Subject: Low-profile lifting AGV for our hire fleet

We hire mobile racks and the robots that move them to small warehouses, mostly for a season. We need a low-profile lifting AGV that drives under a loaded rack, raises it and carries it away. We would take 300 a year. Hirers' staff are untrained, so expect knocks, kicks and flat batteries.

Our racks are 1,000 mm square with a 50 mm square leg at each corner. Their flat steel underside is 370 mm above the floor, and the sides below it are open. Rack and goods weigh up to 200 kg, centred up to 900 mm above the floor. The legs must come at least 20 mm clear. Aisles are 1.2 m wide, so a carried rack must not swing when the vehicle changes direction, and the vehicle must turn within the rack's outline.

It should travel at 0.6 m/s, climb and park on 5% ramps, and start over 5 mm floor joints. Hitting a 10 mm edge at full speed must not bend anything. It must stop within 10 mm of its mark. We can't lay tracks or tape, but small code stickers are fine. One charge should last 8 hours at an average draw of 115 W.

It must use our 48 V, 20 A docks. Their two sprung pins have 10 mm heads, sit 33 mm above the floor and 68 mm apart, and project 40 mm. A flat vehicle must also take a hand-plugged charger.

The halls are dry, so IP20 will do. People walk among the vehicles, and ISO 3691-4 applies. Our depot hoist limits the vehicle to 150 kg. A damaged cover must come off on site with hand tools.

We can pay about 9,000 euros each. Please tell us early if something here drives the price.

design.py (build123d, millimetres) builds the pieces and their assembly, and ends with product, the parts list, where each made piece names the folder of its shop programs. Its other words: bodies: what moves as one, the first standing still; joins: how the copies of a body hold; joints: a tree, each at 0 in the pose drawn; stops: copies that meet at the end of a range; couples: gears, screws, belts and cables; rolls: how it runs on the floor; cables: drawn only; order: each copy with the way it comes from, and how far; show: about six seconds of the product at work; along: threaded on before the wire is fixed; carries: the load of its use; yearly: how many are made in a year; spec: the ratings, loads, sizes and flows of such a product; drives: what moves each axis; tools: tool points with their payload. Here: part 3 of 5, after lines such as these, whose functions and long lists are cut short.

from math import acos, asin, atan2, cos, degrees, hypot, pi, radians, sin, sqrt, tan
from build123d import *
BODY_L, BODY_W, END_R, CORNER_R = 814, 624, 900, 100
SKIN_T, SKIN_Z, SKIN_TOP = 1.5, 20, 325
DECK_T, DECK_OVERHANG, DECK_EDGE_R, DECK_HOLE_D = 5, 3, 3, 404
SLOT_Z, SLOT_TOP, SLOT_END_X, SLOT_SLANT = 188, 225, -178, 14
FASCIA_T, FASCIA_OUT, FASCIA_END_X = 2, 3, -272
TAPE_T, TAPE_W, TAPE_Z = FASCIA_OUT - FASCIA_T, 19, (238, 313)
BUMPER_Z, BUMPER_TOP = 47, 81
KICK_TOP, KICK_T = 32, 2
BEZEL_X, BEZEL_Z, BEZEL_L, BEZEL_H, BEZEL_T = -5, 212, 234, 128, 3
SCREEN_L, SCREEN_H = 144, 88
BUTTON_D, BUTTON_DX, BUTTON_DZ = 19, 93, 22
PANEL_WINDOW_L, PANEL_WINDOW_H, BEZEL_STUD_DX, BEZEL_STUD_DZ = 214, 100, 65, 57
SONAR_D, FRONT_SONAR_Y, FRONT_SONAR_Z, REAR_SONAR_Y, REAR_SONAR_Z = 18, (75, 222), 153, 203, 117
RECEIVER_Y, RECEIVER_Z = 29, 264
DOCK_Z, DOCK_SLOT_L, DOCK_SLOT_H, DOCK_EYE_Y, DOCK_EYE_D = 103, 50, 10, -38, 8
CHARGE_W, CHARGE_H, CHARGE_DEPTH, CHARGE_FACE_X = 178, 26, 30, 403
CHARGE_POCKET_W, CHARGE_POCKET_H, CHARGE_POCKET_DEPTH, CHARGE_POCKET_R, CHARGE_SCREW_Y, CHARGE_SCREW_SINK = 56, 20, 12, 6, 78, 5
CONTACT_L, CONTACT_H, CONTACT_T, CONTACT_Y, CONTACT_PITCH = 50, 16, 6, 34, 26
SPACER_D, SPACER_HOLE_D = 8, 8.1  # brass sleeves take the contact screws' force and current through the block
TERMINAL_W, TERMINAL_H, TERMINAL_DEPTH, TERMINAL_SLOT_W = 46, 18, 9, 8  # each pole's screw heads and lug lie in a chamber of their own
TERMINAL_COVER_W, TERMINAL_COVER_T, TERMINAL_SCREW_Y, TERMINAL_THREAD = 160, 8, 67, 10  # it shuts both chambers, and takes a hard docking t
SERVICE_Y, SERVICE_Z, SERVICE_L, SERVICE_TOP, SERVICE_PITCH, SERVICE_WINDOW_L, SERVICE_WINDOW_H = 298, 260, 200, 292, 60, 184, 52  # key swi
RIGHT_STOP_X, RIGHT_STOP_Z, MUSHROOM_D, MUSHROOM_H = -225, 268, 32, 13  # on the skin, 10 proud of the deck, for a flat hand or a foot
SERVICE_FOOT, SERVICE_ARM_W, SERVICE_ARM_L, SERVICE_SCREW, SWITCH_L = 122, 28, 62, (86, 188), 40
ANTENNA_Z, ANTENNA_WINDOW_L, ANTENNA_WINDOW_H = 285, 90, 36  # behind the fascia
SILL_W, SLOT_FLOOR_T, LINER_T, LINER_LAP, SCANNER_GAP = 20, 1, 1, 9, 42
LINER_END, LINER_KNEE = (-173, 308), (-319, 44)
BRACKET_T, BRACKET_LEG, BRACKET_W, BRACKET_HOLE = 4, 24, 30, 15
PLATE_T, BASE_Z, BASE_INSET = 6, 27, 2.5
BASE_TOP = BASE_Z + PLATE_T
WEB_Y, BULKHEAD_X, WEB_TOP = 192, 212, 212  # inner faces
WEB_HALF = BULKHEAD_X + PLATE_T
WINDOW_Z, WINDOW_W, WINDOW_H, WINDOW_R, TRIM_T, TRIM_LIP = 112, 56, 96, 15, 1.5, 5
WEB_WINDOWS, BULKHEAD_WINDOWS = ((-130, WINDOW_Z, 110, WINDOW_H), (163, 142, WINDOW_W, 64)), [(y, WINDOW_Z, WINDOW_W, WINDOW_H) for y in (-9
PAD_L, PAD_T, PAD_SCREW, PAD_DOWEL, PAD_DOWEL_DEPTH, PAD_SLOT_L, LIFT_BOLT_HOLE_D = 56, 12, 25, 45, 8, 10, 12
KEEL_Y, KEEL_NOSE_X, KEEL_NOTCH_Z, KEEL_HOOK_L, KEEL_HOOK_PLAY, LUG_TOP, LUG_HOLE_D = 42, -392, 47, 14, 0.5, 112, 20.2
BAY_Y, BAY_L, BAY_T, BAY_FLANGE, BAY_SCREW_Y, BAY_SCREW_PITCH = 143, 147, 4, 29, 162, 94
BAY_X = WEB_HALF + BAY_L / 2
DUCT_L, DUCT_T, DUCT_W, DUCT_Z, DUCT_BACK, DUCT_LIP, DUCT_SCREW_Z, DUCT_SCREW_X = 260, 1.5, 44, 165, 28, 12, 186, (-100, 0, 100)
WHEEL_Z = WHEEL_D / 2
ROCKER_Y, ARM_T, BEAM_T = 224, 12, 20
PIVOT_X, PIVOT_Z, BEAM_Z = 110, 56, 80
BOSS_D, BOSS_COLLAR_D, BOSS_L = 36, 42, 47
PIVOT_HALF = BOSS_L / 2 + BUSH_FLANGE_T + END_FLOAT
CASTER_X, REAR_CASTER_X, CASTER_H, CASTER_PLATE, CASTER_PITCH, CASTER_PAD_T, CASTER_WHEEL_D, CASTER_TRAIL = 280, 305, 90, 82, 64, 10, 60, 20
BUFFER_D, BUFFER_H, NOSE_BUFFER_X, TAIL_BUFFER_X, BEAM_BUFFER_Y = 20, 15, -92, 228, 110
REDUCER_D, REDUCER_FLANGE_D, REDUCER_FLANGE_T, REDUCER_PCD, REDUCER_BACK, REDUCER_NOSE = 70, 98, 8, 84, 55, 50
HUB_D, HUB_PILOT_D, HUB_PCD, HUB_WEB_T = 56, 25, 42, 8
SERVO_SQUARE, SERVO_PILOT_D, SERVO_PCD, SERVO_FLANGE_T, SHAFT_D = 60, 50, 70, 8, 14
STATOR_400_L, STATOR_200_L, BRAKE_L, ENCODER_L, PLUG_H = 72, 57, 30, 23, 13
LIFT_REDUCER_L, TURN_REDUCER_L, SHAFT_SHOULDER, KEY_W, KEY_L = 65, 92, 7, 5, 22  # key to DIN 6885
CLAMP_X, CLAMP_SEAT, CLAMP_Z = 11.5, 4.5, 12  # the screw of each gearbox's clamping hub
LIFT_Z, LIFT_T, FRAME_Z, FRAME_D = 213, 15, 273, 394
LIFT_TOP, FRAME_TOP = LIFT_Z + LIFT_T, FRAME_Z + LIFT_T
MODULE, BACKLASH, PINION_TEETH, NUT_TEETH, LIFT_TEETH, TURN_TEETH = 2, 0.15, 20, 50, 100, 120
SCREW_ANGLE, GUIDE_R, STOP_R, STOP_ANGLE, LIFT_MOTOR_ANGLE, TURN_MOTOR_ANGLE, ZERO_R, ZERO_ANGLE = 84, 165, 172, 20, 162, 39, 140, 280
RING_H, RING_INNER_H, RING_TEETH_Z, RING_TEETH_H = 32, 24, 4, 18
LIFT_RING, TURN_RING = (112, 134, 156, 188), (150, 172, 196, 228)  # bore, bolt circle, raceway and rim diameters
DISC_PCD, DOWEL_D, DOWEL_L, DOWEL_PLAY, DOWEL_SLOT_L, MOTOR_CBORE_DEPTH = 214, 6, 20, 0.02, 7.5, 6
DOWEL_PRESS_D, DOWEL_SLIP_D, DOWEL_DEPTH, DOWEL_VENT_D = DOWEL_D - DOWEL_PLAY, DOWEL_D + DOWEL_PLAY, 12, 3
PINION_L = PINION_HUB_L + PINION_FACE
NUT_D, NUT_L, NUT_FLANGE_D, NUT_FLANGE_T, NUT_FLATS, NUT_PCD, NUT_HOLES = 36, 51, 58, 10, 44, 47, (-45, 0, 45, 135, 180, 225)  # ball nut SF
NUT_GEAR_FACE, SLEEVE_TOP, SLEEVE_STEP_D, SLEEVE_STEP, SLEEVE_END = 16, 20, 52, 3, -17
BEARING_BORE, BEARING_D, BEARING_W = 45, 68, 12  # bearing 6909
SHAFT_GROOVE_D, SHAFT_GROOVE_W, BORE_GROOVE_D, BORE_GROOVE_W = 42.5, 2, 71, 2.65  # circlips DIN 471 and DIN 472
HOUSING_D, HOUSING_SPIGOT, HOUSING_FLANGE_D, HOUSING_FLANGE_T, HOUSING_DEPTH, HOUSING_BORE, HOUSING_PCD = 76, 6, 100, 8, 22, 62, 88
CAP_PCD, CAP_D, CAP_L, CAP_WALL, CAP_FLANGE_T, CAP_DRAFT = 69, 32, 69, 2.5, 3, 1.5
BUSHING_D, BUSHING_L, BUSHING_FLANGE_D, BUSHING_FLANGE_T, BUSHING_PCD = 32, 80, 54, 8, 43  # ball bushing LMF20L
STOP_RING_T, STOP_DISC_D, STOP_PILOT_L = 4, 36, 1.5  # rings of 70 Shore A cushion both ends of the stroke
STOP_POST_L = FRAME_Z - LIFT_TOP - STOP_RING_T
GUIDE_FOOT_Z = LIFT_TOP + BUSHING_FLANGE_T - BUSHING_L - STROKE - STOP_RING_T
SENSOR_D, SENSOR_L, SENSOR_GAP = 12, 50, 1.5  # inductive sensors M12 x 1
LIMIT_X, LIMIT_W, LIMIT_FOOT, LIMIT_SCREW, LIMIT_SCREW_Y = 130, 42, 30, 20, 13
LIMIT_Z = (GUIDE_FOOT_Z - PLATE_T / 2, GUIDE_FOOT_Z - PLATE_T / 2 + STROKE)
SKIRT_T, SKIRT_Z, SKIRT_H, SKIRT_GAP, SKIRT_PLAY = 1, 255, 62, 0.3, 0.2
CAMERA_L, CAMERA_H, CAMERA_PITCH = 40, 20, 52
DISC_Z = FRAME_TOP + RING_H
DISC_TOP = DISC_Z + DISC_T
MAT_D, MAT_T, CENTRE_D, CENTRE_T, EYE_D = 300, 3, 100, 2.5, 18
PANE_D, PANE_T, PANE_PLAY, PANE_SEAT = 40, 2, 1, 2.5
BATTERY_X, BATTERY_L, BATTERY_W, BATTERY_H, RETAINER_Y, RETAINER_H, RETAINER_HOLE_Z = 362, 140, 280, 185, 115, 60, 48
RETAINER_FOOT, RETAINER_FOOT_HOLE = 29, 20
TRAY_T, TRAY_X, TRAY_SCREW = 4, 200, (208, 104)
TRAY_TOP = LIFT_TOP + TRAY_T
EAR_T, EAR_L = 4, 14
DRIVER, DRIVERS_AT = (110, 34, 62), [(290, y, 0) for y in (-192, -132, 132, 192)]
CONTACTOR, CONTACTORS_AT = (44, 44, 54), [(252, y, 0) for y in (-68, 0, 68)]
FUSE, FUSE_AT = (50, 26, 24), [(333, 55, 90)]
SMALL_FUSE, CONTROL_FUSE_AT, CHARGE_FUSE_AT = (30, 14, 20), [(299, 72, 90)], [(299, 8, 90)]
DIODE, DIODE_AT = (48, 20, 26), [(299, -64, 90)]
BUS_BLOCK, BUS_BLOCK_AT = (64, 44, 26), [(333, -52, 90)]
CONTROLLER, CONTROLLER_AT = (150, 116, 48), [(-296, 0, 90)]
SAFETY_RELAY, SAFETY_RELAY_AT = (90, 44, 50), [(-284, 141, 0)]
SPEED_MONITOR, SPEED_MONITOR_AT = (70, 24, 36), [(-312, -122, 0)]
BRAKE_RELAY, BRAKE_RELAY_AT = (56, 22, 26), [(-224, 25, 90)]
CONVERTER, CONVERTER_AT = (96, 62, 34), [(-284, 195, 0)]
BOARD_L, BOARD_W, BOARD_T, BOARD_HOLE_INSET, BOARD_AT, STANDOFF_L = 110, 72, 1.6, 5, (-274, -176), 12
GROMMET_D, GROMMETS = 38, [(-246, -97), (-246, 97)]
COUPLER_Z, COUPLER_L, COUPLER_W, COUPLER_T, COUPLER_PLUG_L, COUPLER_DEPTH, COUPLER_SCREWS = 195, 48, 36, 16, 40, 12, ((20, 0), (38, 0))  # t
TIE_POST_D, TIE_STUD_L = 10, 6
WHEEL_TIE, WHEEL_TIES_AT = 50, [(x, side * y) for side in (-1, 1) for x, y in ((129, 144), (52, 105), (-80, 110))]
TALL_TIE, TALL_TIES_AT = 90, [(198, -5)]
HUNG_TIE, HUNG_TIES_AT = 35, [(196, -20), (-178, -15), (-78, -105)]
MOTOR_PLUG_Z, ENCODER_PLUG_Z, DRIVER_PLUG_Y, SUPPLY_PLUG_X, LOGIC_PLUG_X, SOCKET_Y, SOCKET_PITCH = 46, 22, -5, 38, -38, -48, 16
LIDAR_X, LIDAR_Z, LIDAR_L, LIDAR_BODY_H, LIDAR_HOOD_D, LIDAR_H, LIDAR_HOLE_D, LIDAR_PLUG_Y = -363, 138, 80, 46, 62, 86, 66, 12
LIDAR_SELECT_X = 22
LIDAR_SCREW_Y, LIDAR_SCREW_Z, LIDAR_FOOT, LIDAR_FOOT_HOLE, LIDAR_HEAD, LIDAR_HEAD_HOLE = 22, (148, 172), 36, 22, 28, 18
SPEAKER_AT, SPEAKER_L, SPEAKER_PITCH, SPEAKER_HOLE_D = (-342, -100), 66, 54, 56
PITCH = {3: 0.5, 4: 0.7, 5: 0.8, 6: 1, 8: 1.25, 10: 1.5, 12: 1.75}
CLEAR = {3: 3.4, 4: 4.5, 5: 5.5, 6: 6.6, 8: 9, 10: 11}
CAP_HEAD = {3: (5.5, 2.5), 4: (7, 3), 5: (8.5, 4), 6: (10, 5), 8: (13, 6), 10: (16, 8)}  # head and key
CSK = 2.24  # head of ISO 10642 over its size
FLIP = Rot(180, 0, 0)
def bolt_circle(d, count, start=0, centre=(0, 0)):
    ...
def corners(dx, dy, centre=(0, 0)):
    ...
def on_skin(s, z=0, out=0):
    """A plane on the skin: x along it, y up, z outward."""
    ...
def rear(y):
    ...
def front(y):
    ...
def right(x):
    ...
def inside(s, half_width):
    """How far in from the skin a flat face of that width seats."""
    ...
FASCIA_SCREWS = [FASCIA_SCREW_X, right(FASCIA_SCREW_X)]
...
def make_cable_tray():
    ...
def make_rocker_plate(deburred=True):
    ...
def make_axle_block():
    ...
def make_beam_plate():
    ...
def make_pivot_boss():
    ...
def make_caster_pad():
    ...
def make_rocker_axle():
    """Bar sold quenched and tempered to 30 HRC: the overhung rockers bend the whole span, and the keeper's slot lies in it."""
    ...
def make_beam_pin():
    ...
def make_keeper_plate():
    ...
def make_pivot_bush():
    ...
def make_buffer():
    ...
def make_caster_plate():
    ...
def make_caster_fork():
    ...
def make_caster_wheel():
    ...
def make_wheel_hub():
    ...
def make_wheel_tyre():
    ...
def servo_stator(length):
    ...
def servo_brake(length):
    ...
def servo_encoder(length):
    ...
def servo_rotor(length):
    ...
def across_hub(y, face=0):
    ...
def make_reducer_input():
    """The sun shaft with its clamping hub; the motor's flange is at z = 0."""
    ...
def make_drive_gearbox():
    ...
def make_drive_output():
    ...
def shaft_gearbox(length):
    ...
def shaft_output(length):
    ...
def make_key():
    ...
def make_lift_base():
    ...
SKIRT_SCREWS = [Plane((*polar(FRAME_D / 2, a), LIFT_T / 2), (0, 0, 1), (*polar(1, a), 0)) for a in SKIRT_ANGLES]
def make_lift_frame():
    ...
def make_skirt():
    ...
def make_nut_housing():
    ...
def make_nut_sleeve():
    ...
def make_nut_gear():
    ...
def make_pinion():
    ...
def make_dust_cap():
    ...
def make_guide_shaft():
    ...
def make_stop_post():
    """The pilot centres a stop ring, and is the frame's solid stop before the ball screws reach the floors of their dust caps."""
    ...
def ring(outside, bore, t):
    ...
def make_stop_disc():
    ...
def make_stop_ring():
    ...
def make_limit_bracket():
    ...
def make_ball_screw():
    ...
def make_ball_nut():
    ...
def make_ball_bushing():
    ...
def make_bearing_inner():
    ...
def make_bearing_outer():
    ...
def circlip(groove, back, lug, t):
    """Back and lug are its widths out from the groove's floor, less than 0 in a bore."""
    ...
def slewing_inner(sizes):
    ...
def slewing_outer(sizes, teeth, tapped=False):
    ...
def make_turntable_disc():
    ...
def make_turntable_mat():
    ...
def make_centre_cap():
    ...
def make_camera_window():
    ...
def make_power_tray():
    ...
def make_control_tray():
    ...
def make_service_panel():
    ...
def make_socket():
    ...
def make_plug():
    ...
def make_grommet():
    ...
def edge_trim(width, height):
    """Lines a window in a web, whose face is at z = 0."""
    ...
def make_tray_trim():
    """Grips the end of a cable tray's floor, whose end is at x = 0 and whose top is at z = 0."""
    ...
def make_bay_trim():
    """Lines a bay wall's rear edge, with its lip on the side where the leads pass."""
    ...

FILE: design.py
def tie_post(height):
    with BuildPart() as post:
        rod(TIE_POST_D, 0, height)
        rod(5, -TIE_STUD_L, 0)
        pierce(4, [Plane((0, 0, height - 5), (0, 0, 1), (1, 0, 0))], TIE_POST_D)  # for the tie
    return post.part


def make_io_board():
    with BuildPart() as board:
        with BuildSketch():
            RectangleRounded(BOARD_L, BOARD_W, 3)
            holes(3.2, BOARD_HOLES)
        extrude(amount=BOARD_T)
    return board.part


def make_battery_bracket():
    with BuildPart() as bracket:
        extrude(strip(fold_edges(RETAINER_FOLD, BRACKET_T), BRACKET_T), BRACKET_W / 2, both=True)
        pierce(CLEAR[5], [flange(RETAINER_FOOT_HOLE, 0), upright(RETAINER_HOLE_Z, 0)])
    return bracket.part


LIDAR_HEAD_THREADS = [flange(BRACKET_T - LIDAR_HEAD_HOLE, y, LIFT_TOP - BASE_TOP) for _, y in LIDAR_HEAD_HOLES]


def make_scanner_bracket():
    """It closes the slot behind the scanner, and its head carries the control tray."""
    with BuildPart() as bracket:
        extrude(strip(fold_edges(LIDAR_FOLD, BRACKET_T), BRACKET_T), LIDAR_L / 2, both=True)
        pierce(4, LIDAR_HEAD_THREADS)
        pierce(CLEAR[5], [flange(LIDAR_FOOT_HOLE, y) for _, y in LIDAR_FOOT_HOLES])
        pierce(CLEAR[4] + 0.5, [upright(z - BASE_TOP, y) for y, z in LIDAR_HOLES])  # play to level the scan
    return bracket.part


BATTERY_THREADS = [Plane((0, side * RETAINER_Y, RETAINER_HOLE_Z), (0, 1, 0), (1, 0, 0)) for side in (-1, 1)]
BATTERY_PLUG_Y, BATTERY_PLUG_Z = 85, 150


def make_battery():
    with BuildPart() as battery:
        block(BATTERY_L, BATTERY_W, 0, BATTERY_H, [(-BATTERY_L / 2, 0)])
        fillet(battery.edges().filter_by(Axis.X), 5)
        with BuildSketch(Plane.XY.offset(BATTERY_PLUG_Z - 35)):  # handle
            RectangleRounded(48, 110, 8)
            RectangleRounded(36, 98, 3, mode=Mode.SUBTRACT)
        extrude(amount=12)
        block(32, 38, BATTERY_PLUG_Z - 45, BATTERY_PLUG_Z, [(0, BATTERY_PLUG_Y)])  # keyed 50 A plug
        block(28, 16, BATTERY_PLUG_Z - 20, BATTERY_PLUG_Z, [(0, -BATTERY_PLUG_Y)])  # CAN plug
        pierce(5, BATTERY_THREADS, 10)
    return battery.part


def ears(box, width=20):
    block(box[0] + 2 * EAR_L, width, 0, EAR_T)
    drilled(CLEAR[4], 0, EAR_T, bolt_circle(box[0] + EAR_L, 2))


def make_servo_driver():
    length, width, height = DRIVER
    with BuildPart() as driver:
        block(length, width, 0, height)
        block(3, 16, EAR_T, height, [(x, width / 2) for x in range(-48, 49, 8)], Mode.SUBTRACT)  # fins
        block(24, 14, height - 8, height + 4, [(x, DRIVER_PLUG_Y) for x in (LOGIC_PLUG_X, 0, SUPPLY_PLUG_X)])  # 24 V, signal and supply plugs
        for z, size in ((MOTOR_PLUG_Z, 18), (ENCODER_PLUG_Z, 12)):
            block(6, 16, z - size / 2, z + size / 2, [(-length / 2, 0)])
        ears(DRIVER)
    return driver.part


def make_contactor():
    with BuildPart() as contactor:
        rod(CONTACTOR[0], 0, CONTACTOR[2])
        fillet(contactor.edges().sort_by(Axis.Z)[-1], 3)
        rod(9, CONTACTOR[2], CONTACTOR[2] + 6, bolt_circle(22, 2, 90))
        ears(CONTACTOR)
    return contactor.part


def plain_box(box, plugs):
    length, width, height = box
    with BuildPart() as part:
        block(length, width, 0, height)
        fillet(part.edges().filter_by(Axis.Z), 3)
        for size, points in plugs:
            block(*size, height, height + 6, points)
        ears(box)
    return part.part

def make_controller():
    length, width, height = CONTROLLER
    with BuildPart() as controller:
        block(length, width, 0, height)
        block(length, 4, height - 8, height, [(0, y) for y in range(-32, 53, 8)], Mode.SUBTRACT)  # fins
        block(13, 13, height, height + 4, [(k * SOCKET_PITCH, SOCKET_Y) for k in range(-4, 5)])  # sockets
        ears(CONTROLLER, 60)
    return controller.part


SCANNER_THREADS = [Plane((LIDAR_L / 2, y, z - LIDAR_Z), (0, 1, 0), (1, 0, 0)) for y, z in LIDAR_HOLES]


def make_scanner():
    with BuildPart() as scanner:
        block(LIDAR_L, LIDAR_L, 0, LIDAR_BODY_H)
        fillet(scanner.edges().filter_by(Axis.Z), 4)
        revolve(section([(LIDAR_HOOD_D / 2, LIDAR_BODY_H), (LIDAR_HOOD_D / 2, LIDAR_BODY_H + 8), (LIDAR_HOOD_D / 2 - 4, LIDAR_H - 2), (LIDAR_HOOD_D / 2 - 6, LIDAR_H)]), Axis.Z)
        rod(14, -12, 0, bolt_circle(2 * LIDAR_PLUG_Y, 2, 90))  # Ethernet; supply and safety outputs
        rod(14, -12, 0, [(LIDAR_SELECT_X, 0)])  # field select
        pierce(4, SCANNER_THREADS, 8)
    return scanner.part


def make_camera():
    with BuildPart() as camera:
        block(CAMERA_L, CAMERA_L, 0, CAMERA_H)
        block(CAMERA_PITCH + 12, 16, 0, EAR_T)
        rod(20, CAMERA_H, CAMERA_H + 8)
        drilled(CLEAR[4], 0, EAR_T, CAMERA_HOLES)
    return camera.part


def make_speaker():
    with BuildPart() as speaker:
        block(SPEAKER_L, SPEAKER_L, 0, EAR_T)
        revolve(section([(30, EAR_T), (18, 18), (20, 18), (20, 30)]), Axis.Z)
        revolve(section([(26, 0), (8, 12)]), Axis.Z, mode=Mode.SUBTRACT)
        drilled(CLEAR[4], 0, EAR_T, corners(SPEAKER_PITCH / 2, SPEAKER_PITCH / 2))
    return speaker.part


DISPLAY_DEPTH = 24


def make_display():
    with BuildPart() as display:
        block(SCREEN_L + 12, PANEL_WINDOW_H - 2, -DISPLAY_DEPTH, 0)
        block(14, 2 * BEZEL_STUD_DZ + 12, -SKIN_T - 3, -SKIN_T, bolt_circle(2 * BEZEL_STUD_DX, 2))
        drilled(CLEAR[4], -DISPLAY_DEPTH, 0, BEZEL_STUDS)
    return display.part


def make_display_screen():
    with BuildPart() as screen:
        block(SCREEN_L - 2, SCREEN_H - 2, 0, BEZEL_T - 1)
    return screen.part


def panel_part(thread, length, head):
    """Stands through a panel whose face is at z = 0; head is its outline above."""
    with BuildPart() as part:
        revolve(section([(thread / 2, -length), (thread / 2, 0), *head]), Axis.Z)
    return part.part


def make_main_switch():
    with BuildPart() as switch:
        block(SWITCH_L, SWITCH_L, -TRAY_T - SWITCH_L, -TRAY_T)
        rod(BUTTON_D, -TRAY_T, 4)
        block(6, 15, 4, 9)
    return switch.part


def make_release_switch():
    with BuildPart() as switch:
        add(panel_part(BUTTON_D, 32, [(11, 0), (11, 1), (10, 2), (7, 2), (7, 4)]))
        block(2, 8, -10, 4, mode=Mode.SUBTRACT)  # for the key
    return switch.part


def make_charging_inlet():
    with BuildPart() as inlet:
        add(panel_part(BUTTON_D, 32, [(11, 0), (11, 2), (9.5, 2), (9.5, 8)]))
        drilled(15, 1, 8)
        rod(3, 1, 6, bolt_circle(7, 3, 90))
    return inlet.part


def make_inductive_sensor():
    with BuildPart() as sensor:
        rod(SENSOR_D, -SENSOR_L, 0)
        chamfer(sensor.edges().filter_by(GeomType.CIRCLE), LEAD_IN)
    return sensor.part


def make_docking_sensor():
    with BuildPart() as sensor:
        extrude(strip(skin_edges(rear(-48), rear(34), -SKIN_T), 14), 10, both=True)
    return sensor.part


def make_antenna():
    with BuildPart() as patch:
        extrude(strip(skin_edges(front(35), front(-35), TAPE_T), TAPE_T), 10, both=True)
    return patch.part


# ================================================================ fasteners
def shank(d, length, top_z=0):
    tip = min(0.12 * d, 0.6)
    return [(d / 2 - tip, -length), (d / 2, tip - length), (d / 2, top_z)]


def key_socket(across, z, depth):
    with BuildSketch() as hexagon:
        RegularPolygon(across / 2, 6, major_radius=False)
    extrude(hexagon.sketch.moved(Pos(0, 0, z)), -depth, mode=Mode.SUBTRACT)


def cap_screw(d, length):
    head, key = CAP_HEAD[d]
    with BuildPart() as screw:
        revolve(section([*shank(d, length), (head / 2, 0), (head / 2, 0.9 * d), (0.45 * head, d)]), Axis.Z)
        key_socket(key, d, 0.55 * d)
    return screw.part


def hex_screw(d, length, across, height):
    with BuildPart() as screw:
        revolve(section(shank(d, length) + [(d / 2, height)]), Axis.Z)
        with BuildSketch():
            RegularPolygon(across / 2, 6, major_radius=False)
        extrude(amount=height)
    return screw.part


def button_screw(d, length):
    with BuildPart() as screw:
        revolve(section([*shank(d, length), (0.95 * d, 0), (0.95 * d, 0.08 * d), (0.86 * d, 0.22 * d), (0.39 * d, 0.55 * d)]), Axis.Z)
        key_socket(CAP_HEAD[d][1] - (0.5 if d < 5 else 1), 0.55 * d, 0.33 * d)
    return screw.part


def flat_screw(d, length):
    with BuildPart() as screw:
        revolve(section([*shank(d, length, -(CSK - 1) * d / 2), (CSK * d / 2, 0)]), Axis.Z)
        key_socket(CAP_HEAD[d][1] - (0.5 if d < 5 else 1), 0, 0.4 * d)
    return screw.part


def hex_nut(d, across, height, collar=0):
    with BuildPart() as nut:
        with BuildSketch():
            RegularPolygon(across / 2, 6, major_radius=False, rotation=30)
        extrude(amount=height)
        if collar:
            rod(across - 1.5, height, height + collar)
        drilled(d, 0, height + collar)
    return nut.part


def pin(d, length, chamfered=(0, -1)):
    with BuildPart() as part:
        rod(d, 0, length)
        chamfer([part.edges().filter_by(GeomType.CIRCLE).sort_by(Axis.Z)[k] for k in chamfered], 0.1 * d)
    return part.part


# ================================================================ places
SIDES = (-1, 1)
X, Y, Z = Vector(1, 0, 0), Vector(0, 1, 0), Vector(0, 0, 1)


def at(points, z, turn=0):
    return [Location((x, y, z), turn) for x, y in points]


def under(points, z):
    return [place * FLIP for place in at(points, z)]


def on(places, inner):
    """The same inner places on each of several others."""
    return [a * b for a in places for b in inner]


def lengthwise(y, x=0, z=0):
    """A plate that stands along the robot, its thickness toward -y."""
    return Location(Plane((x, y, z), X, -Y))


def crosswise(x, z=0):
    """A plate that stands across the robot, its thickness toward +x."""
    return Location(Plane((x, 0, z), Y, X))


def folded(origin, flange_way, upright_way):
    return Location(Plane(origin, flange_way, flange_way.cross(upright_way)))


def bracket_at(s, z, way, lap=0):
    seat = on_skin(s, z, inside(s, BRACKET_W / 2) - lap)
    return folded(seat.origin, -seat.z_dir, way)


def nut_behind(s, z, across):
    return Location(on_skin(s, z, inside(s, across / 2))) * FLIP


def both_sides(z):
    return [Pos(0, 0, z), Pos(0, 0, z) * FLIP]


def meshed(angle, ring_teeth, teeth):
    """How far a gear at that angle from the ring is turned, so that the teeth mesh."""
    return angle + 180 - (0.5 - angle * ring_teeth / 360 % 1) * 360 / teeth


def swing(reach, edge_z, pivot_z):
    """Degrees until an arm's edge lands on the far rim of its buffer."""
    dx, dz = reach + BUFFER_D / 2, BASE_TOP + BUFFER_H - pivot_z
    return round(degrees(asin((edge_z - pivot_z) / hypot(dx, dz)) - atan2(dz, dx)), 2)


DRIVES = [Location(Plane((0, side * (ROCKER_Y - ARM_T / 2), WHEEL_Z), Z, Y * side)) for side in SIDES]
DRIVE_MOTORS = on(DRIVES, [Pos(0, 0, -REDUCER_BACK)])
BEAM = crosswise(-CASTER_X, BEAM_Z)
BOSSES = [Location(Plane((PIVOT_X, side * ROCKER_Y, PIVOT_Z), X, Y * side)) for side in SIDES] + [BEAM]
AXLE_BLOCKS = [lengthwise(y, PIVOT_X, PIVOT_Z) for y in (ARM_T - WEB_Y, WEB_Y)]
AXLE_SEATS = [Location(Plane((PIVOT_X + x, side * (WEB_Y - ARM_T), PIVOT_Z + z), X, -Y * side)) for side in SIDES for x, z in AXLE_BLOCK_HOLES]
KEEPERS = [Location(Plane((PIVOT_X, ARM_T - WEB_Y, PIVOT_Z), -X, Y)), BEAM * Pos(0, 0, PIVOT_HALF + PLATE_T)]
LIFT_DRIVE, TURN_DRIVE = Location((*LIFT_MOTOR, LIFT_Z), LIFT_MOTOR_ANGLE), Location((*TURN_MOTOR, FRAME_Z), TURN_MOTOR_ANGLE)
SMALL_MOTORS = [LIFT_DRIVE * Pos(0, 0, -LIFT_REDUCER_L), TURN_DRIVE * Pos(0, 0, -TURN_REDUCER_L)]
OUTPUTS = [Location((*LIFT_MOTOR, LIFT_Z), meshed(LIFT_MOTOR_ANGLE, LIFT_TEETH, PINION_TEETH)), Location((*TURN_MOTOR, FRAME_Z), meshed(TURN_MOTOR_ANGLE, TURN_TEETH, PINION_TEETH))]
NUTS = [Location((*p, LIFT_Z), meshed(SCREW_ANGLE + 120 * k, LIFT_TEETH, NUT_TEETH)) for k, p in enumerate(SCREWS)]
NUT_SEAT = SLEEVE_TOP + NUT_GEAR_FACE
LIMIT_BRACKET = folded((LIMIT_X, 0, LIFT_Z), -X, -Z)
PANEL, RIGHT_STOP = Location(on_skin(BEZEL_X, BEZEL_Z, -SKIN_T)), Location(on_skin(right(RIGHT_STOP_X), RIGHT_STOP_Z))
RELEASE_SWITCH, INLET, MAIN_SWITCH = (Location(Plane((x, SERVICE_Y, SERVICE_Z), -X, Y)) for x in SERVICE_X)
COUPLERS = [Location(Plane((BAY_X, side * (BAY_Y + BAY_T), COUPLER_Z), -X * side, Y * side)) for side in SIDES]
CAGES = [Location(Plane(p.origin, p.x_dir, Z)) for p in DECK_NUTS]
LINERS = [Plane((LINER_KNEE[0], side * LINER_KNEE[1], SLOT_Z - SKIN_T), way, way.cross(Z)) for side in SIDES for way in [Vector(LINER_END[0] - LINER_KNEE[0], side * (LINER_END[1] - LINER_KNEE[1]))]]
CHARGER = crosswise(CHARGE_FACE_X, SKIN_Z + CHARGE_H / 2)
TERMINAL_FLOOR, TERMINAL_COVER = TERMINAL_DEPTH - CHARGE_DEPTH, CHARGER * Pos(0, 0, -CHARGE_DEPTH) * FLIP
SONARS = [(s, FRONT_SONAR_Z) for s in FRONT_SONARS] + [(s, REAR_SONAR_Z) for s in REAR_SONARS]
WEB_TRIMS = [Location(Plane((x, side * (WEB_Y + PLATE_T), z), X, Y * side)) for (x, z, *_), side in ((WEB_WINDOWS[0], 1), (WEB_WINDOWS[1], -1), (WEB_WINDOWS[1], 1))]
BULKHEAD_TRIMS = [crosswise(-BULKHEAD_X, WINDOW_Z) * Pos(y, 0, 0) for y, *_ in BULKHEAD_WINDOWS[:2]]
TRAY_TRIMS = [Location((end * DUCT_L / 2, side * (WEB_Y + PLATE_T + DUCT_W / 2), DUCT_Z + DUCT_T), 90 - 90 * end) for end in (1, -1) for side in SIDES]
BUMPER_MID, KICK_MID = (BUMPER_Z + BUMPER_TOP) / 2, (SKIN_Z + KICK_TOP) / 2
WASHER_T, BOARD_Z = 3, LIFT_TOP + STANDOFF_L


def boxes(places):
    return [Location((x, y, TRAY_TOP), turn) for x, y, turn in places]


if __name__ == "__main__":
    side_web, bulkhead, corner_pad, keel_rib, beam_lug, bay_wall = make_side_web(), make_bulkhead(), make_corner_pad(), make_keel_rib(), make_beam_lug(), make_bay_wall()
    rocker_plate, pivot_boss, pivot_bush, caster_pad, keeper, buffer = make_rocker_plate(), make_pivot_boss(), make_pivot_bush(), make_caster_pad(), make_keeper_plate(), make_buffer()
    caster_plate, caster_fork, caster_wheel, wheel_hub, wheel_tyre = make_caster_plate(), make_caster_fork(), make_caster_wheel(), make_wheel_hub(), make_wheel_tyre()
    drive_gearbox, drive_output, reducer_input, pinion, key = make_drive_gearbox(), make_drive_output(), make_reducer_input(), make_pinion(), make_key()
    stator_400, brake_400, encoder_400, rotor_400 = (part(STATOR_400_L) for part in (servo_stator, servo_brake, servo_encoder, servo_rotor))
    stator_200, brake_200, encoder_200, rotor_200 = (part(STATOR_200_L) for part in (servo_stator, servo_brake, servo_encoder, servo_rotor))
    nut_housing, nut_sleeve, nut_gear, dust_cap, ball_nut, ball_screw = make_nut_housing(), make_nut_sleeve(), make_nut_gear(), make_dust_cap(), make_ball_nut(), make_ball_screw()
    bearing_inner, bearing_outer, shaft_clip, bore_clip = make_bearing_inner(), make_bearing_outer(), circlip(SHAFT_GROOVE_D, 4.7, 6.7, 1.75), circlip(BORE_GROOVE_D, -6.1, -7.8, 2.5)
    guide_shaft, bushing, stop_post, stop_ring, stop_disc = make_guide_shaft(), make_ball_bushing(), make_stop_post(), make_stop_ring(), make_stop_disc()
    shell_bracket, deck_bracket, rear_kick_band, cable_tray = make_shell_bracket(), make_deck_bracket(), make_rear_kick_band(), make_cable_tray()
    axle_block, shim, slot_floor, slot_liner, nut_cage, cage_nut = make_axle_block(), make_shim(), make_slot_floor(), make_slot_liner(), make_nut_cage(), make_cage_nut()
    coupler_socket, coupler_plug, small_fuse = make_socket(), make_plug(), plain_box(SMALL_FUSE, [((8, 8), bolt_circle(18, 2))])
    battery_bracket, contact, driver, contactor, camera, sensor = make_battery_bracket(), make_charging_contact(), make_servo_driver(), make_contactor(), make_camera(), make_inductive_sensor()
    sonar = panel_part(SONAR_D, 26, [(11.5, 0), (11.5, 1), (10, 2.5), (7.5, 2.5), (7.5, 2)])
    receiver = panel_part(SENSOR_D, 22, [(7.5, 0), (7.5, 1), (6, 2)])
    button = panel_part(BUTTON_D, 32, [(11, 0), (11, 1), (10, 2), (8, 2), (8, 3), (7.5, 3.5)])
    stop_button = panel_part(BUTTON_D, 32, [(11, 0), (11, 1.5), (8, 1.5), (8, 4), (11.5, 4), (11.5, 7), (9, 9)])
    mushroom = panel_part(BUTTON_D, 32, [(11, 0), (11, 1.5), (8, 1.5), (8, 6), (MUSHROOM_D / 2, 6), (MUSHROOM_D / 2, 9), (MUSHROOM_D / 2 - 2, 11.5), (8, MUSHROOM_H)])
    m3x8, m4x8, m4x10, m4x12, m4x20, m4x25 = (cap_screw(*size) for size in ((3, 8), (4, 8), (4, 10), (4, 12), (4, 20), (4, 25)))
    m5x12, m5x16, m5x20 = (cap_screw(5, length) for length in (12, 16, 20))
    m6x16, m6x20, m6x35, m8x20, m8x30, m10x30 = (cap_screw(*size) for size in ((6, 16), (6, 20), (6, 35), (8, 20), (8, 30), (10, 30)))
    keeper_screw, fascia_screw, fascia_nut = hex_screw(6, 12, 10, 4), button_screw(4, 12), hex_nut(4, 7, 2.9, 2.1)
    button_m4, foot_screw, button_m5, flat_m3, flat_m4, deck_screw, flat_m8 = (button_screw(4, 8), button_screw(4, 10), button_screw(5, 10),
                                                                               flat_screw(3, 8), flat_screw(4, 8), flat_screw(4, 16), flat_screw(8, 25))
    washer_m5, washer_m6, washer_m8, washer_m10, washer_m12 = ring(18, 5.5, 2), ring(12, 6.4, 1.6), ring(28, 9, WASHER_T), ring(20, 10.5, 2), ring(24, 13, 2.5)
    nut_m4, nut_m12, sensor_nut, sonar_nut, button_nut = hex_nut(4, 7, 3.2), hex_nut(12, 18, 10.8, 3.6), hex_nut(SENSOR_D, 17, 4), hex_nut(SONAR_D, 24, 4), hex_nut(BUTTON_D, 22, 3)
    tape, grommet, dowel, stud, standoff = make_foam_tape(), make_grommet(), pin(DOWEL_D, DOWEL_L), pin(4, 12, [-1]), ring(4.2, 3, STANDOFF_L)
    contact_sleeve, contact_washer = ring(SPACER_D, 5.3, -TERMINAL_FLOOR - CHARGE_POCKET_DEPTH), ring(10, 5.3, 1)
    trim, short_trim, tray_trim, wheel_tie, hung_tie = edge_trim(WINDOW_W, WINDOW_H), edge_trim(*WEB_WINDOWS[1][2:]), make_tray_trim(), tie_post(WHEEL_TIE), tie_post(HUNG_TIE)

    assembly = Compound(children=[
        Pos(0, 0, BASE_Z) * make_base_plate(),  # Base plate-1
        *[lengthwise(y) * side_web for y in (-WEB_Y, WEB_Y + PLATE_T)],  # Side web
        *[crosswise(x) * bulkhead for x in (-WEB_HALF, BULKHEAD_X)],  # Bulkhead
        *[Location((x, y, WEB_TOP - PAD_T), turn) * corner_pad for (x, y), turn in zip(corners(BULKHEAD_X, WEB_Y), (0, -90, 90, 180))],  # Corner pad
        *[lengthwise(y) * keel_rib for y in (-KEEL_Y, KEEL_Y + PLATE_T)],  # Keel rib
        *[crosswise(x) * beam_lug for x in (-CASTER_X + PIVOT_HALF, -CASTER_X - PIVOT_HALF - PLATE_T)],  # Beam lug
        *[folded((BAY_X, side * BAY_Y, BASE_TOP), Y * side, Z) * bay_wall for side in SIDES],  # Bay wall
        *[p * buffer for p in at(BUFFERS, BASE_TOP)],  # Buffer
        *[p * axle_block for p in AXLE_BLOCKS],  # Axle block
        *[p * washer_m6 for p in AXLE_SEATS],  # Axle block washer
        *[p * Pos(0, 0, 1.6) * m6x20 for p in AXLE_SEATS],  # Axle block screw, thread lock
        lengthwise(0, PIVOT_X, PIVOT_Z) * make_rocker_axle(),  # Rocker axle-1
        BEAM * make_beam_pin(),  # Beam pin-1
        *[p * keeper for p in KEEPERS],  # Keeper plate
        *[p * keeper_screw for p in on(KEEPERS, at(KEEPER_HOLES, PLATE_T))],  # Keeper screw, thread lock
        *[lengthwise(side * ROCKER_Y + ARM_T / 2) * rocker_plate for side in SIDES],  # Rocker plate
        crosswise(BEAM_X - BEAM_T / 2) * make_beam_plate(),  # Beam plate-1
        *[p * pivot_boss for p in BOSSES],  # Pivot boss
        *[p * pivot_bush for p in on(BOSSES, [Pos(0, 0, BOSS_L / 2), Pos(0, 0, -BOSS_L / 2) * FLIP])],  # Pivot bush
        *[p * washer_m8 for p in on(BOSSES[:2], [Pos(0, 0, PIVOT_HALF)])],  # Axle washer
        *[p * m8x20 for p in on(BOSSES[:2], [Pos(0, 0, PIVOT_HALF + WASHER_T)])],  # Axle screw, thread lock
        *[p * caster_pad for p in at(CASTERS, CASTER_H)],  # Caster pad
        *[p * caster_plate for p in at(CASTERS, 0)],  # Caster plate
        *[p * caster_fork for p in at(CASTERS, 0)],  # Caster fork
        *[lengthwise(y, x + CASTER_TRAIL, CASTER_WHEEL_D / 2) * caster_wheel for x, y in CASTERS],  # Caster wheel
        *[p * m6x16 for p in on(at(CASTERS, 0), under(CASTER_HOLES, CASTER_H - 5))],  # Caster screw, thread lock
        *[p * drive_gearbox for p in DRIVES],  # Drive gearbox
        *[p * drive_output for p in DRIVES],  # Drive gearbox output
        *[p * reducer_input for p in DRIVE_MOTORS],  # Drive gearbox input
        *[p * m6x20 for p in on(DRIVES, under(REDUCER_HOLES, -REDUCER_FLANGE_T))],  # Gearbox screw, thread lock
        *[p * stator_400 for p in DRIVE_MOTORS],  # Drive motor
        *[p * rotor_400 for p in DRIVE_MOTORS],  # Drive rotor
        *[p * brake_400 for p in DRIVE_MOTORS],  # Drive brake
        *[p * encoder_400 for p in DRIVE_MOTORS],  # Drive encoder
        *[p * m5x16 for p in on(DRIVE_MOTORS + SMALL_MOTORS, under(SERVO_HOLES, -SERVO_FLANGE_T))],  # Motor screw, thread lock
        *[p * m4x12 for p in on(DRIVE_MOTORS + SMALL_MOTORS, [Location(across_hub(CLAMP_SEAT))])],  # Clamping screw
        *[p * wheel_hub for p in DRIVES],  # Wheel hub
        *[p * wheel_tyre for p in DRIVES],  # Wheel tyre
        *[p * m5x16 for p in on(DRIVES, at(HUB_HOLES, REDUCER_NOSE + HUB_WEB_T))],  # Wheel screw, thread lock
        Pos(0, 0, LIFT_Z) * make_lift_base(),  # Lift base-1
        *[p * shim for p in at(LIFT_BOLTS[:2], WEB_TOP) + at(LIFT_BOLTS[2:], WEB_TOP, 180)],  # Shim
        *[p * washer_m10 for p in at(LIFT_BOLTS, LIFT_TOP)],  # Lift washer
        *[p * m10x30 for p in at(LIFT_BOLTS, LIFT_TOP + 2)],  # Lift bolt
        *[p * dowel for p in at(LIFT_DOWELS, WEB_TOP - PAD_DOWEL_DEPTH) + at(LIFT_RING_DOWELS, LIFT_TOP - DOWEL_DEPTH) + at(TURN_RING_DOWELS, FRAME_TOP - DOWEL_DEPTH) + at(DISC_DOWELS, DISC_Z - 9)],  # Dowel
        LIFT_DRIVE * shaft_gearbox(LIFT_REDUCER_L),  # Lift gearbox-1
        OUTPUTS[0] * shaft_output(LIFT_REDUCER_L),  # Lift gearbox output-1
        SMALL_MOTORS[0] * reducer_input,  # Lift gearbox input-1
        TURN_DRIVE * shaft_gearbox(TURN_REDUCER_L),  # Turn gearbox-1
        OUTPUTS[1] * shaft_output(TURN_REDUCER_L),  # Turn gearbox output-1
        SMALL_MOTORS[1] * reducer_input,  # Turn gearbox input-1
        *[p * m5x16 for p in on([LIFT_DRIVE, TURN_DRIVE], at(SERVO_HOLES, LIFT_T - MOTOR_CBORE_DEPTH))],  # Flange screw, thread lock
        *[p * stator_200 for p in SMALL_MOTORS],  # Servo motor
        *[p * rotor_200 for p in SMALL_MOTORS],  # Servo rotor
        *[p * brake_200 for p in SMALL_MOTORS],  # Servo brake
        *[p * encoder_200 for p in SMALL_MOTORS],  # Servo encoder
        *[p * key for p in OUTPUTS],  # Key
        *[p * Pos(0, 0, SHAFT_SHOULDER) * pinion for p in OUTPUTS],  # Pinion
        *[p * Pos(0, 0, SHAFT_SHOULDER + PINION_L) * washer_m5 for p in OUTPUTS],  # Pinion washer
        *[p * Pos(0, 0, SHAFT_SHOULDER + PINION_L + 2) * button_m5 for p in OUTPUTS],  # Pinion screw, thread lock
        Pos(0, 0, LIFT_TOP) * slewing_inner(LIFT_RING),  # Lift ring inner-1
        Pos(0, 0, LIFT_TOP) * slewing_outer(LIFT_RING, LIFT_TEETH),  # Lift ring gear-1
        Pos(0, 0, FRAME_TOP) * slewing_inner(TURN_RING),  # Turntable ring inner-1
        Pos(0, 0, FRAME_TOP) * slewing_outer(TURN_RING, TURN_TEETH, tapped=True),  # Turntable ring gear-1
        *[p * m8x30 for p in at(LIFT_RING_HOLES, LIFT_TOP + RING_INNER_H - 8) + at(TURN_RING_HOLES, FRAME_TOP + RING_INNER_H - 8)],  # Ring screw
        *[p * nut_housing for p in at(SCREWS, LIFT_Z)],  # Nut housing
        *[p * m5x20 for p in under(HOUSING_HOLES, LIFT_Z - HOUSING_FLANGE_T)],  # Housing screw
        *[p * bearing_outer for p in at(SCREWS, LIFT_Z)],  # Nut bearing outer
        *[p * bearing_inner for p in at(SCREWS, LIFT_Z)],  # Nut bearing inner
        *[p * bore_clip for p in at(SCREWS, LIFT_Z)],  # Housing circlip
        *[p * shaft_clip for p in at(SCREWS, LIFT_Z - BEARING_W - 1.75)],  # Sleeve circlip
        *[p * nut_sleeve for p in NUTS],  # Nut sleeve
        *[p * Pos(0, 0, SLEEVE_TOP) * nut_gear for p in NUTS],  # Nut gear
        *[p * Pos(0, 0, NUT_SEAT) * ball_nut for p in NUTS],  # Ball nut
        *[p * m6x35 for p in on(NUTS, at(NUT_SCREWS, NUT_SEAT + NUT_FLANGE_T))],  # Ball nut screw, thread lock
        *[p * ball_screw for p in at(SCREWS, FRAME_Z)],  # Ball screw
        *[p * washer_m12 for p in at(SCREWS, FRAME_TOP)],  # Spindle washer
        *[p * nut_m12 for p in at(SCREWS, FRAME_TOP + 2.5)],  # Spindle lock nut
        *[p * dust_cap for p in at(SCREWS, LIFT_Z - HOUSING_DEPTH)],  # Dust cap
        *[p * m3x8 for p in on(at(SCREWS, 0), under(CAP_HOLES, LIFT_Z - HOUSING_DEPTH - CAP_FLANGE_T))],  # Dust cap screw
        *[p * bushing for p in at(GUIDES, LIFT_TOP)],  # Ball bushing
        *[p * m5x20 for p in at(BUSHING_HOLES, LIFT_TOP + BUSHING_FLANGE_T)],  # Bushing screw
        *[p * guide_shaft for p in at(GUIDES, FRAME_Z)],  # Guide shaft
        *[p * washer_m8 for p in at(GUIDES, FRAME_TOP)],  # Guide washer
        *[p * stop_ring for p in at(GUIDES, GUIDE_FOOT_Z) + at(STOPS, LIFT_TOP + STOP_POST_L)],  # Stop ring
        *[p * stop_disc for p in at(GUIDES, GUIDE_FOOT_Z - PLATE_T)],  # Stop disc
        *[p * m8x20 for p in at(GUIDES, FRAME_TOP + WASHER_T) + under(GUIDES, GUIDE_FOOT_Z - PLATE_T)],  # Guide screw, thread lock
        *[p * stop_post for p in at(STOPS, LIFT_TOP)],  # Stop post
        *[p * m6x35 for p in under(STOPS, LIFT_Z)],  # Stop post screw
        LIMIT_BRACKET * make_limit_bracket(),  # Limit bracket-1
        *[p * m5x12 for p in under(LIMIT_HOLES, LIFT_Z - BRACKET_T)],  # Limit bracket screw, thread lock
        *[crosswise(GUIDE_R - STOP_DISC_D / 2 - SENSOR_GAP, z) * sensor for z in LIMIT_Z],  # Limit sensor
        Pos(*ZERO, DISC_Z - SENSOR_GAP) * sensor,  # Zero sensor-1
        *[p * sensor_nut for p in [crosswise(LIMIT_X - BRACKET_T - 4, z) for z in LIMIT_Z] + at([ZERO], FRAME_TOP) + [nut_behind(s, RECEIVER_Z, 17) for s in RECEIVERS]],  # Sensor nut
        Pos(0, 0, FRAME_Z) * make_lift_frame(),  # Lift frame-1
        Pos(0, 0, FRAME_Z) * make_skirt(),  # Skirt-1

        *[Pos(0, 0, FRAME_Z) * Location(p.offset(SKIRT_PLAY + SKIRT_T)) * button_m4 for p in SKIRT_SCREWS],  # Skirt screw, thread lock
        *[p * camera for p in (Pos(0, 0, LIFT_Z) * FLIP, Pos(0, 0, FRAME_TOP))],  # Code camera
        *[p * m4x10 for p in under(CAMERA_HOLES, LIFT_Z - EAR_T) + at(CAMERA_HOLES, FRAME_TOP + EAR_T)],  # Camera screw
        Pos(0, 0, DISC_Z) * make_turntable_disc(),  # Turntable disc-1
        *[p * flat_m8 for p in at(DISC_HOLES, DISC_TOP)],  # Disc screw, thread lock
        Pos(*ZERO, DISC_Z) * FLIP * flat_screw(6, 10),  # Zero target, thread lock-1
        Pos(0, 0, DISC_TOP) * make_turntable_mat(),  # Turntable mat-1
        Pos(0, 0, DISC_TOP - PANE_SEAT) * make_camera_window(),  # Camera window-1
        Pos(0, 0, DISC_TOP) * make_centre_cap(),  # Centre cap-1
        *[p * flat_m3 for p in at(CENTRE_HOLES, DISC_TOP + CENTRE_T)],  # Centre cap screw
        folded((LIDAR_BACK + BRACKET_T, 0, BASE_TOP), -X, Z) * make_scanner_bracket(),  # Scanner bracket-1
        Pos(LIDAR_X, 0, LIDAR_Z) * make_scanner(),  # Laser scanner-1
        *[p * m4x10 for p in on([crosswise(LIDAR_BACK)], at(LIDAR_HOLES, BRACKET_T))],  # Scanner screw, thread lock
        Pos(*SPEAKER_AT, BASE_TOP) * make_speaker(),  # Speaker-1
        *[p * m4x10 for p in at(SPEAKER_HOLES, BASE_TOP + EAR_T)],  # Speaker screw
        Pos(BATTERY_X, 0, BASE_TOP) * make_battery(),  # Battery-1
        *[folded((BATTERY_X, side * RETAINER_Y, BASE_TOP), X, Z) * battery_bracket for side in SIDES],  # Battery bracket
        *[Pos(BATTERY_X + BRACKET_T, 0, BASE_TOP) * Location(p) * button_m5 for p in BATTERY_THREADS],  # Battery screw, thread lock
        *[p * button_m5 for p in at(LIDAR_FOOT_HOLES + RETAINER_HOLES, BASE_TOP + BRACKET_T)],  # Bracket screw, thread lock
        CHARGER * make_charging_block(),  # Charging block-1
        *[CHARGER * Pos(side * CONTACT_Y, 0, -CHARGE_POCKET_DEPTH) * contact for side in SIDES],  # Charging contact
        *[p * contact_sleeve for p in on([CHARGER], at(CONTACT_HOLES, TERMINAL_FLOOR))],  # Contact sleeve
        *[p * contact_washer for p in on([CHARGER], under(CONTACT_HOLES, TERMINAL_FLOOR))],  # Contact washer
        *[p * m5x16 for p in on([CHARGER], under(CONTACT_HOLES, TERMINAL_FLOOR - 1))],  # Contact screw, thread lock
        TERMINAL_COVER * make_terminal_cover(),  # Terminal cover-1
        *[p * deck_screw for p in on([TERMINAL_COVER], at(TERMINAL_SCREWS, TERMINAL_COVER_T))],  # Terminal cover screw, nylon patch
        *[p * m4x25 for p in under(CHARGE_HOLES, SKIN_Z + CHARGE_SCREW_SINK)],  # Charging block screw, thread lock
        COUPLERS[0] * coupler_socket,  # Charge socket-1
        COUPLERS[0] * coupler_plug,  # Charge plug-1
        COUPLERS[1] * coupler_socket,  # Signal socket-1
        COUPLERS[1] * coupler_plug,  # Signal plug-1
        *[p * m4x20 for p in on(COUPLERS, at(COUPLER_SCREWS, COUPLER_T))],  # Socket screw, nylon patch
        *[folded((0, side * (WEB_Y + PLATE_T), DUCT_Z), Y * side, Z) * cable_tray for side in SIDES],  # Cable tray
        *[Location(Plane((x, side * (WEB_Y + PLATE_T + DUCT_T), DUCT_SCREW_Z), X, Y * side)) * button_m5 for side in SIDES for x in DUCT_SCREW_X],  # Cable tray screw, thread lock
        WEB_TRIMS[0] * edge_trim(*WEB_WINDOWS[0][2:]),  # Wide edge trim-1
        *[p * short_trim for p in WEB_TRIMS[1:]],  # Short edge trim
        *[p * trim for p in BULKHEAD_TRIMS],  # Edge trim
        *[p * tray_trim for p in TRAY_TRIMS],  # Tray trim
        folded((BAY_X + BAY_L / 2 + TRIM_T, -BAY_Y, BASE_TOP), -Y, Z) * make_bay_trim(),  # Bay trim-1
        *[p * wheel_tie for p in at(WHEEL_TIES_AT, BASE_TOP)],  # Cable post
        at(TALL_TIES_AT, BASE_TOP)[0] * tie_post(TALL_TIE),  # Tall cable post-1
        *[p * hung_tie for p in under(HUNG_TIES_AT, LIFT_Z)],  # Short cable post
        Pos(0, 0, LIFT_TOP) * make_power_tray(),  # Power tray-1
        Pos(0, 0, LIFT_TOP) * make_control_tray(),  # Control tray-1
        folded((0, SERVICE_Y, LIFT_TOP), -Y, Z) * make_service_panel(),  # Service panel-1
        *[p * m5x12 for p in at(TRAY_HOLES + SERVICE_HOLES, TRAY_TOP)],  # Tray screw, thread lock
        *[p * flat_m4 for p in at(LIDAR_HEAD_HOLES, TRAY_TOP)],  # Control tray screw, thread lock
        *[p * m4x8 for p in at(BAY_HOLES, TRAY_TOP)],  # Bay wall screw, thread lock
        *[p * driver for p in boxes(DRIVERS_AT)],  # Servo driver
        *[p * contactor for p in boxes(CONTACTORS_AT)],  # Contactor
        boxes(FUSE_AT)[0] * plain_box(FUSE, [((12, 12), bolt_circle(32, 2))]),  # Main fuse-1
        boxes(CONTROL_FUSE_AT)[0] * small_fuse,  # Control fuse-1
        boxes(CHARGE_FUSE_AT)[0] * small_fuse,  # Charge fuse-1
        boxes(DIODE_AT)[0] * plain_box(DIODE, [((10, 10), [(x, 0) for x in (-16, 0, 16)])]),  # Charge diode-1
        boxes(BUS_BLOCK_AT)[0] * plain_box(BUS_BLOCK, [((56, 10), [(0, y) for y in (-12, 0, 12)])]),  # Distribution block-1
        boxes(CONTROLLER_AT)[0] * make_controller(),  # Controller-1
        boxes(SAFETY_RELAY_AT)[0] * plain_box(SAFETY_RELAY, [((24, 40), bolt_circle(58, 2))]),  # Safety relay-1
        boxes(SPEED_MONITOR_AT)[0] * plain_box(SPEED_MONITOR, [((64, 20), [(0, 0)])]),  # Speed monitor-1
        boxes(BRAKE_RELAY_AT)[0] * plain_box(BRAKE_RELAY, [((48, 14), [(0, 0)])]),  # Brake relay-1
        boxes(CONVERTER_AT)[0] * plain_box(CONVERTER, [((12, 46), bolt_circle(74, 2))]),  # Converter-1
        *[p * m4x8 for p in at(POWER_EARS + CONTROL_EARS, TRAY_TOP + EAR_T)],  # Unit screw
        *[p * grommet for p in at(GROMMETS, TRAY_TOP)],  # Grommet
        *[p * standoff for p in at(STANDOFFS, LIFT_TOP)],  # Standoff
        Pos(*BOARD_AT, BOARD_Z) * make_io_board(),  # IO board-1
        *[p * m3x8 for p in at(STANDOFFS, BOARD_Z + BOARD_T)],  # Board screw
        folded(on_skin(POSTS[0], BASE_TOP, -SKIN_T).origin, Y, Z) * make_left_post(),  # Left post-1
        folded(on_skin(POSTS[1], BASE_TOP, -SKIN_T).origin, -Y, Z) * make_right_post(),  # Right post-1
        Pos(0, 0, 0) * make_shell(),  # Shell-1
        lengthwise(2 * SKIN_T - BODY_W / 2) * make_left_panel(),  # Left panel-1
        lengthwise(BODY_W / 2 - SKIN_T) * make_right_panel(),  # Right panel-1
        Pos(0, 0, 0) * make_brow(),  # Brow-1
        Pos(0, 0, 0) * make_rear_cover(),  # Rear cover-1
        *[bracket_at(s, BASE_TOP, Z) * shell_bracket for s in FEET],  # Shell foot
        *[bracket_at(s, SKIN_Z + CHARGE_H, Z) * shell_bracket for s in CHARGE_BRACKETS],  # Charging block bracket
        *[bracket_at(s, SKIN_TOP, -Z, SKIN_T * (s in SIDE_HANGERS)) * deck_bracket for s in HANGERS],  # Deck bracket
        *[Location(p) * button_m4 for p in HANGER_SCREWS],  # Deck bracket screw, thread lock
        *[p * nut_cage for p in CAGES],  # Nut cage
        *[p * cage_nut for p in CAGES],  # Cage nut
        *[p * foot_screw for p in under(POST_HOLES, BASE_Z)],  # Foot screw, thread lock
        *[Location(p) * button_m4 for p in SEAM_HOLES["shell"] + SEAM_HOLES["cover"]],  # Cover screw, thread lock
        Pos(0, 0, SLOT_Z - SKIN_T) * make_slot_sill(),  # Slot sill-1
        *[p * slot_floor for p in (Pos(0, 0, SLOT_Z - SKIN_T) * FLIP, Pos(0, 0, SLOT_Z - SKIN_T - SLOT_FLOOR_T))],  # Slot floor
        *[Location(p.offset(-LINER_T / 2)) * slot_liner for p in LINERS],  # Slot liner
        Pos(0, 0, SLOT_TOP) * make_slot_roof(),  # Slot roof-1
        *[p * stud for p in on([PANEL], under(BEZEL_STUDS, BEZEL_T))],  # Stud
        *[p * nut_m4 for p in on([PANEL], under(BEZEL_STUDS, -SKIN_T - 3))],  # Stud nut
        *[Pos(0, 0, z) * tape for z in TAPE_Z],  # Foam tape
        Pos(0, 0, 0) * make_fascia(),  # Fascia-1
        *[Location(on_skin(s, z, FASCIA_OUT)) * fascia_screw for s in FASCIA_SCREWS for z in TAPE_Z],  # Fascia screw
        *[nut_behind(s, z, 7) * fascia_nut for s in FASCIA_SCREWS for z in TAPE_Z],  # Fascia lock nut
        Pos(0, 0, 0) * make_left_light(),  # Left light strip-1
        Pos(0, 0, 0) * make_right_light(),  # Right light strip-1
        Pos(0, 0, ANTENNA_Z) * make_antenna(),  # Antenna-1
        Pos(0, 0, BUMPER_MID) * make_front_safety_edge(),  # Front safety edge-1
        Pos(0, 0, BUMPER_MID) * make_rear_safety_edge(),  # Rear safety edge-1
        Pos(0, 0, KICK_MID) * make_kick_band(),  # Kick band-1
        *[p * rear_kick_band for p in both_sides(KICK_MID)],  # Rear kick band
        PANEL * make_bezel(),  # Bezel-1
        PANEL * make_display(),  # Display-1
        PANEL * make_display_screen(),  # Display screen-1
        *[p * button for p in on([PANEL], at(BEZEL_BUTTONS[:2], BEZEL_T))],  # Push button
        PANEL * Pos(*BEZEL_BUTTONS[2], BEZEL_T) * stop_button,  # Emergency stop button-1
        RIGHT_STOP * mushroom,  # Right emergency stop button-1
        RELEASE_SWITCH * make_release_switch(),  # Brake release switch-1
        INLET * make_charging_inlet(),  # Charging inlet-1
        MAIN_SWITCH * make_main_switch(),  # Main switch-1
        *[p * button_nut for p in on([PANEL], under(BEZEL_BUTTONS, 0)) + [RIGHT_STOP * Pos(0, 0, -SKIN_T) * FLIP] + on([RELEASE_SWITCH, INLET], under([(0, 0)], -TRAY_T)) + [MAIN_SWITCH]],  # Button nut
        *[Location(on_skin(s, z)) * sonar for s, z in SONARS],  # Ultrasonic sensor
        *[nut_behind(s, z, 24) * sonar_nut for s, z in SONARS],  # Ultrasonic sensor nut
        *[Location(on_skin(s, RECEIVER_Z)) * receiver for s in RECEIVERS],  # Infrared receiver
        Pos(0, 0, DOCK_Z) * make_docking_sensor(),  # Docking sensor-1
        Pos(0, 0, SKIN_TOP) * make_deck(),  # Deck-1
        *[p * deck_screw for p in at(DECK_HOLES, SKIN_TOP + DECK_T)],  # Deck screw, thread lock
    ])


# ================================================================ product
LOCKED = ("Pinion screw", "Guide screw", "Axle screw", "Caster screw", "Limit bracket screw", "Bracket screw", "Battery screw", "Cable tray screw", "Tray screw",
          "Scanner screw", "Skirt screw", "Cover screw", "Contact screw", "Charging block screw", "Zero target", "Bay wall screw", "Keeper screw", "Gearbox screw",
          "Motor screw", "Wheel screw", "Flange screw", "Ball nut screw", "Disc screw", "Foot screw", "Deck screw", "Axle block screw", "Control tray screw", "Deck bracket screw")
PATCHED = ("Socket screw", "Terminal cover screw")  # liquid thread lock would crack the polycarbonate of the charge socket, and doesn't cure in acetal


def full(name):
    return name + ", thread lock" * (name in LOCKED) + ", nylon patch" * (name in PATCHED)


def n(name, first=1, last=None):
    return [f"{full(name)}-{k}" for k in range(first, (last or first) + 1)]


def made(name, material, finish, folder=None, **more):
    return {name: {"folder": folder or name.lower().replace(" ", "_"), "material": material, "finish": finish, **more}}


def bought(name, what, finish, grams, material="steel", threads=(), **more):
    return {name: {"bought": what, "finish": finish, "material": material, "grams": grams, **({"threads": list(threads)} if threads else {}), **more}}


def standard(what, *names, finish="blackened steel"):
    return {full(name): {"bought": what, "finish": finish} for name in names}


def thread(male, d, start, end, pitch=None):
    return {"male": male, "d": d, "pitch": pitch or PITCH[d], "from": list(start), "to": list(end)}


def tapped(d, points, z0, z1):
    return [thread(False, d, (*p, z0), (*p, z1)) for p in points]


def fine(male, d, z0, z1):
    return [thread(male, d, (0, 0, z0), (0, 0, z1), 1)]


def put(copies, way=None, travel=60):
    return {"put": copies, "from": [round(v, 5) for v in way], "travel": travel} if way else {"put": copies}


def group(name, way, travel, *steps):
    return [{"group": name, "steps": list(steps)}, put(["@" + name], way, travel)]


def joined(kind, firsts, second):
    return [[a, second, kind] for a in firsts]


def hinge(name, carrier, place, axis, **more):
    return {"name": name, "type": "hinge", "on": carrier, "moves": name, "at": list(place), "axis": list(axis), **more}


STEEL, SHEET, ALU, ALU_SHEET, RUBBER = "mild steel S235", "steel DC01", "aluminium 6061-T6", "aluminium 5052-H32", "rubber EPDM"
YELLOW, BLACK, GREY, DISC_GREY, DARK_RUBBER = "#e2bd10 paint", "#1c1c1c paint", "#c4c3bd paint", "#a3a29c paint", "#121212 rubber"
# Its brake is the small servos' one, since a stronger one would lock the tyres: 16 N m at each wheel, against 6 to park laden on a 5% slope.
SERVO_400 = "servo motor 48 V 400 W 1.27 N m 3000 rpm with 17-bit encoder, separate sin/cos safety track (PL d) and 0.64 N m brake"
SERVO_200 = "servo motor 48 V 200 W 0.64 N m 3000 rpm with 17-bit batteryless multi-turn absolute encoder and 0.64 N m brake"
DRIVE_BOX = "planetary gearbox 25:1, two stages, flange output on taper roller bearings, 50 N m"
LIFT_BOX, TURN_BOX = "planetary gearbox 8:1, size 60, 18 N m", "planetary gearbox 40:1, size 60, two stages, 40 N m, output on taper roller bearings for 3 kN radial"
LIFT_SLEW, TURN_SLEW = (f"sealed four-point slewing ring bearing, module 2, {teeth} teeth" for teeth in (LIFT_TEETH, TURN_TEETH))
BALL_SCREW, CASTER, WHEEL = "ball screw SFU2005 C7, lead 5, with machined end", "twin-wheel swivel castor 60 mm, 150 kg", "drive wheel 150 x 50, polyurethane on aluminium"
BEARING, TOUCHSCREEN = "ball bearing 6909-2RS, 45 x 68 x 12", "6.5-inch touchscreen 24 V 5 W"
PROXIMITY, TRIM = "inductive proximity sensor M12 x 1, 24 V", "self-adhesive rubber edge trim for 6 mm plate"
CAGE_NUT, CHARGE_COUPLER, SIGNAL_COUPLER = "floating weld cage nut M4", "keyed two-pole connector 50 A, finger-safe", "keyed eight-pole connector 24 V 5 A with latch"
SAFETY_EDGE = "self-adhesive pressure-sensing safety edge 34 x 14, 8k2, active to its ends"
CLAMP_THREAD = [thread(False, 4, across_hub(-0.5).origin, across_hub(-11).origin)]

PIECES = {
    **made("Base plate", STEEL, BLACK), **made("Side web", STEEL, BLACK), **made("Bulkhead", STEEL, BLACK), **made("Corner pad", STEEL, BLACK),
    **made("Keel rib", STEEL, BLACK), **made("Beam lug", STEEL, BLACK), **made("Bay wall", STEEL, BLACK),
    **made("Rocker plate", STEEL, "#4a4f55 paint"), **made("Beam plate", STEEL, "#4a4f55 paint"), **made("Pivot boss", STEEL, "#4a4f55 paint"), **made("Caster pad", STEEL, "#4a4f55 paint"),
    **made("Rocker axle", "alloy steel 42CrMo4", "blackened steel"), **made("Beam pin", "steel C45", "blackened steel"), **made("Keeper plate", STEEL, "zinc steel"), **made("Axle block", STEEL, "blackened steel"),
    **made("Lift base", ALU, "aluminium"), **made("Lift frame", ALU, "aluminium"), **made("Nut housing", ALU, "aluminium"), **made("Nut sleeve", "steel C45", "blackened steel"),
    **made("Nut gear", "steel C45", "blackened steel"), **made("Pinion", "steel C45", "blackened steel"), **made("Dust cap", "PP", "black plastic"),
    **made("Guide shaft", "hardened shaft steel", "steel"), **made("Stop post", ALU, "aluminium"), **made("Stop disc", STEEL, "zinc steel"), **made("Stop ring", "rubber NBR", DARK_RUBBER),
    **made("Limit bracket", STEEL, "zinc steel"), **made("Skirt", SHEET, BLACK),
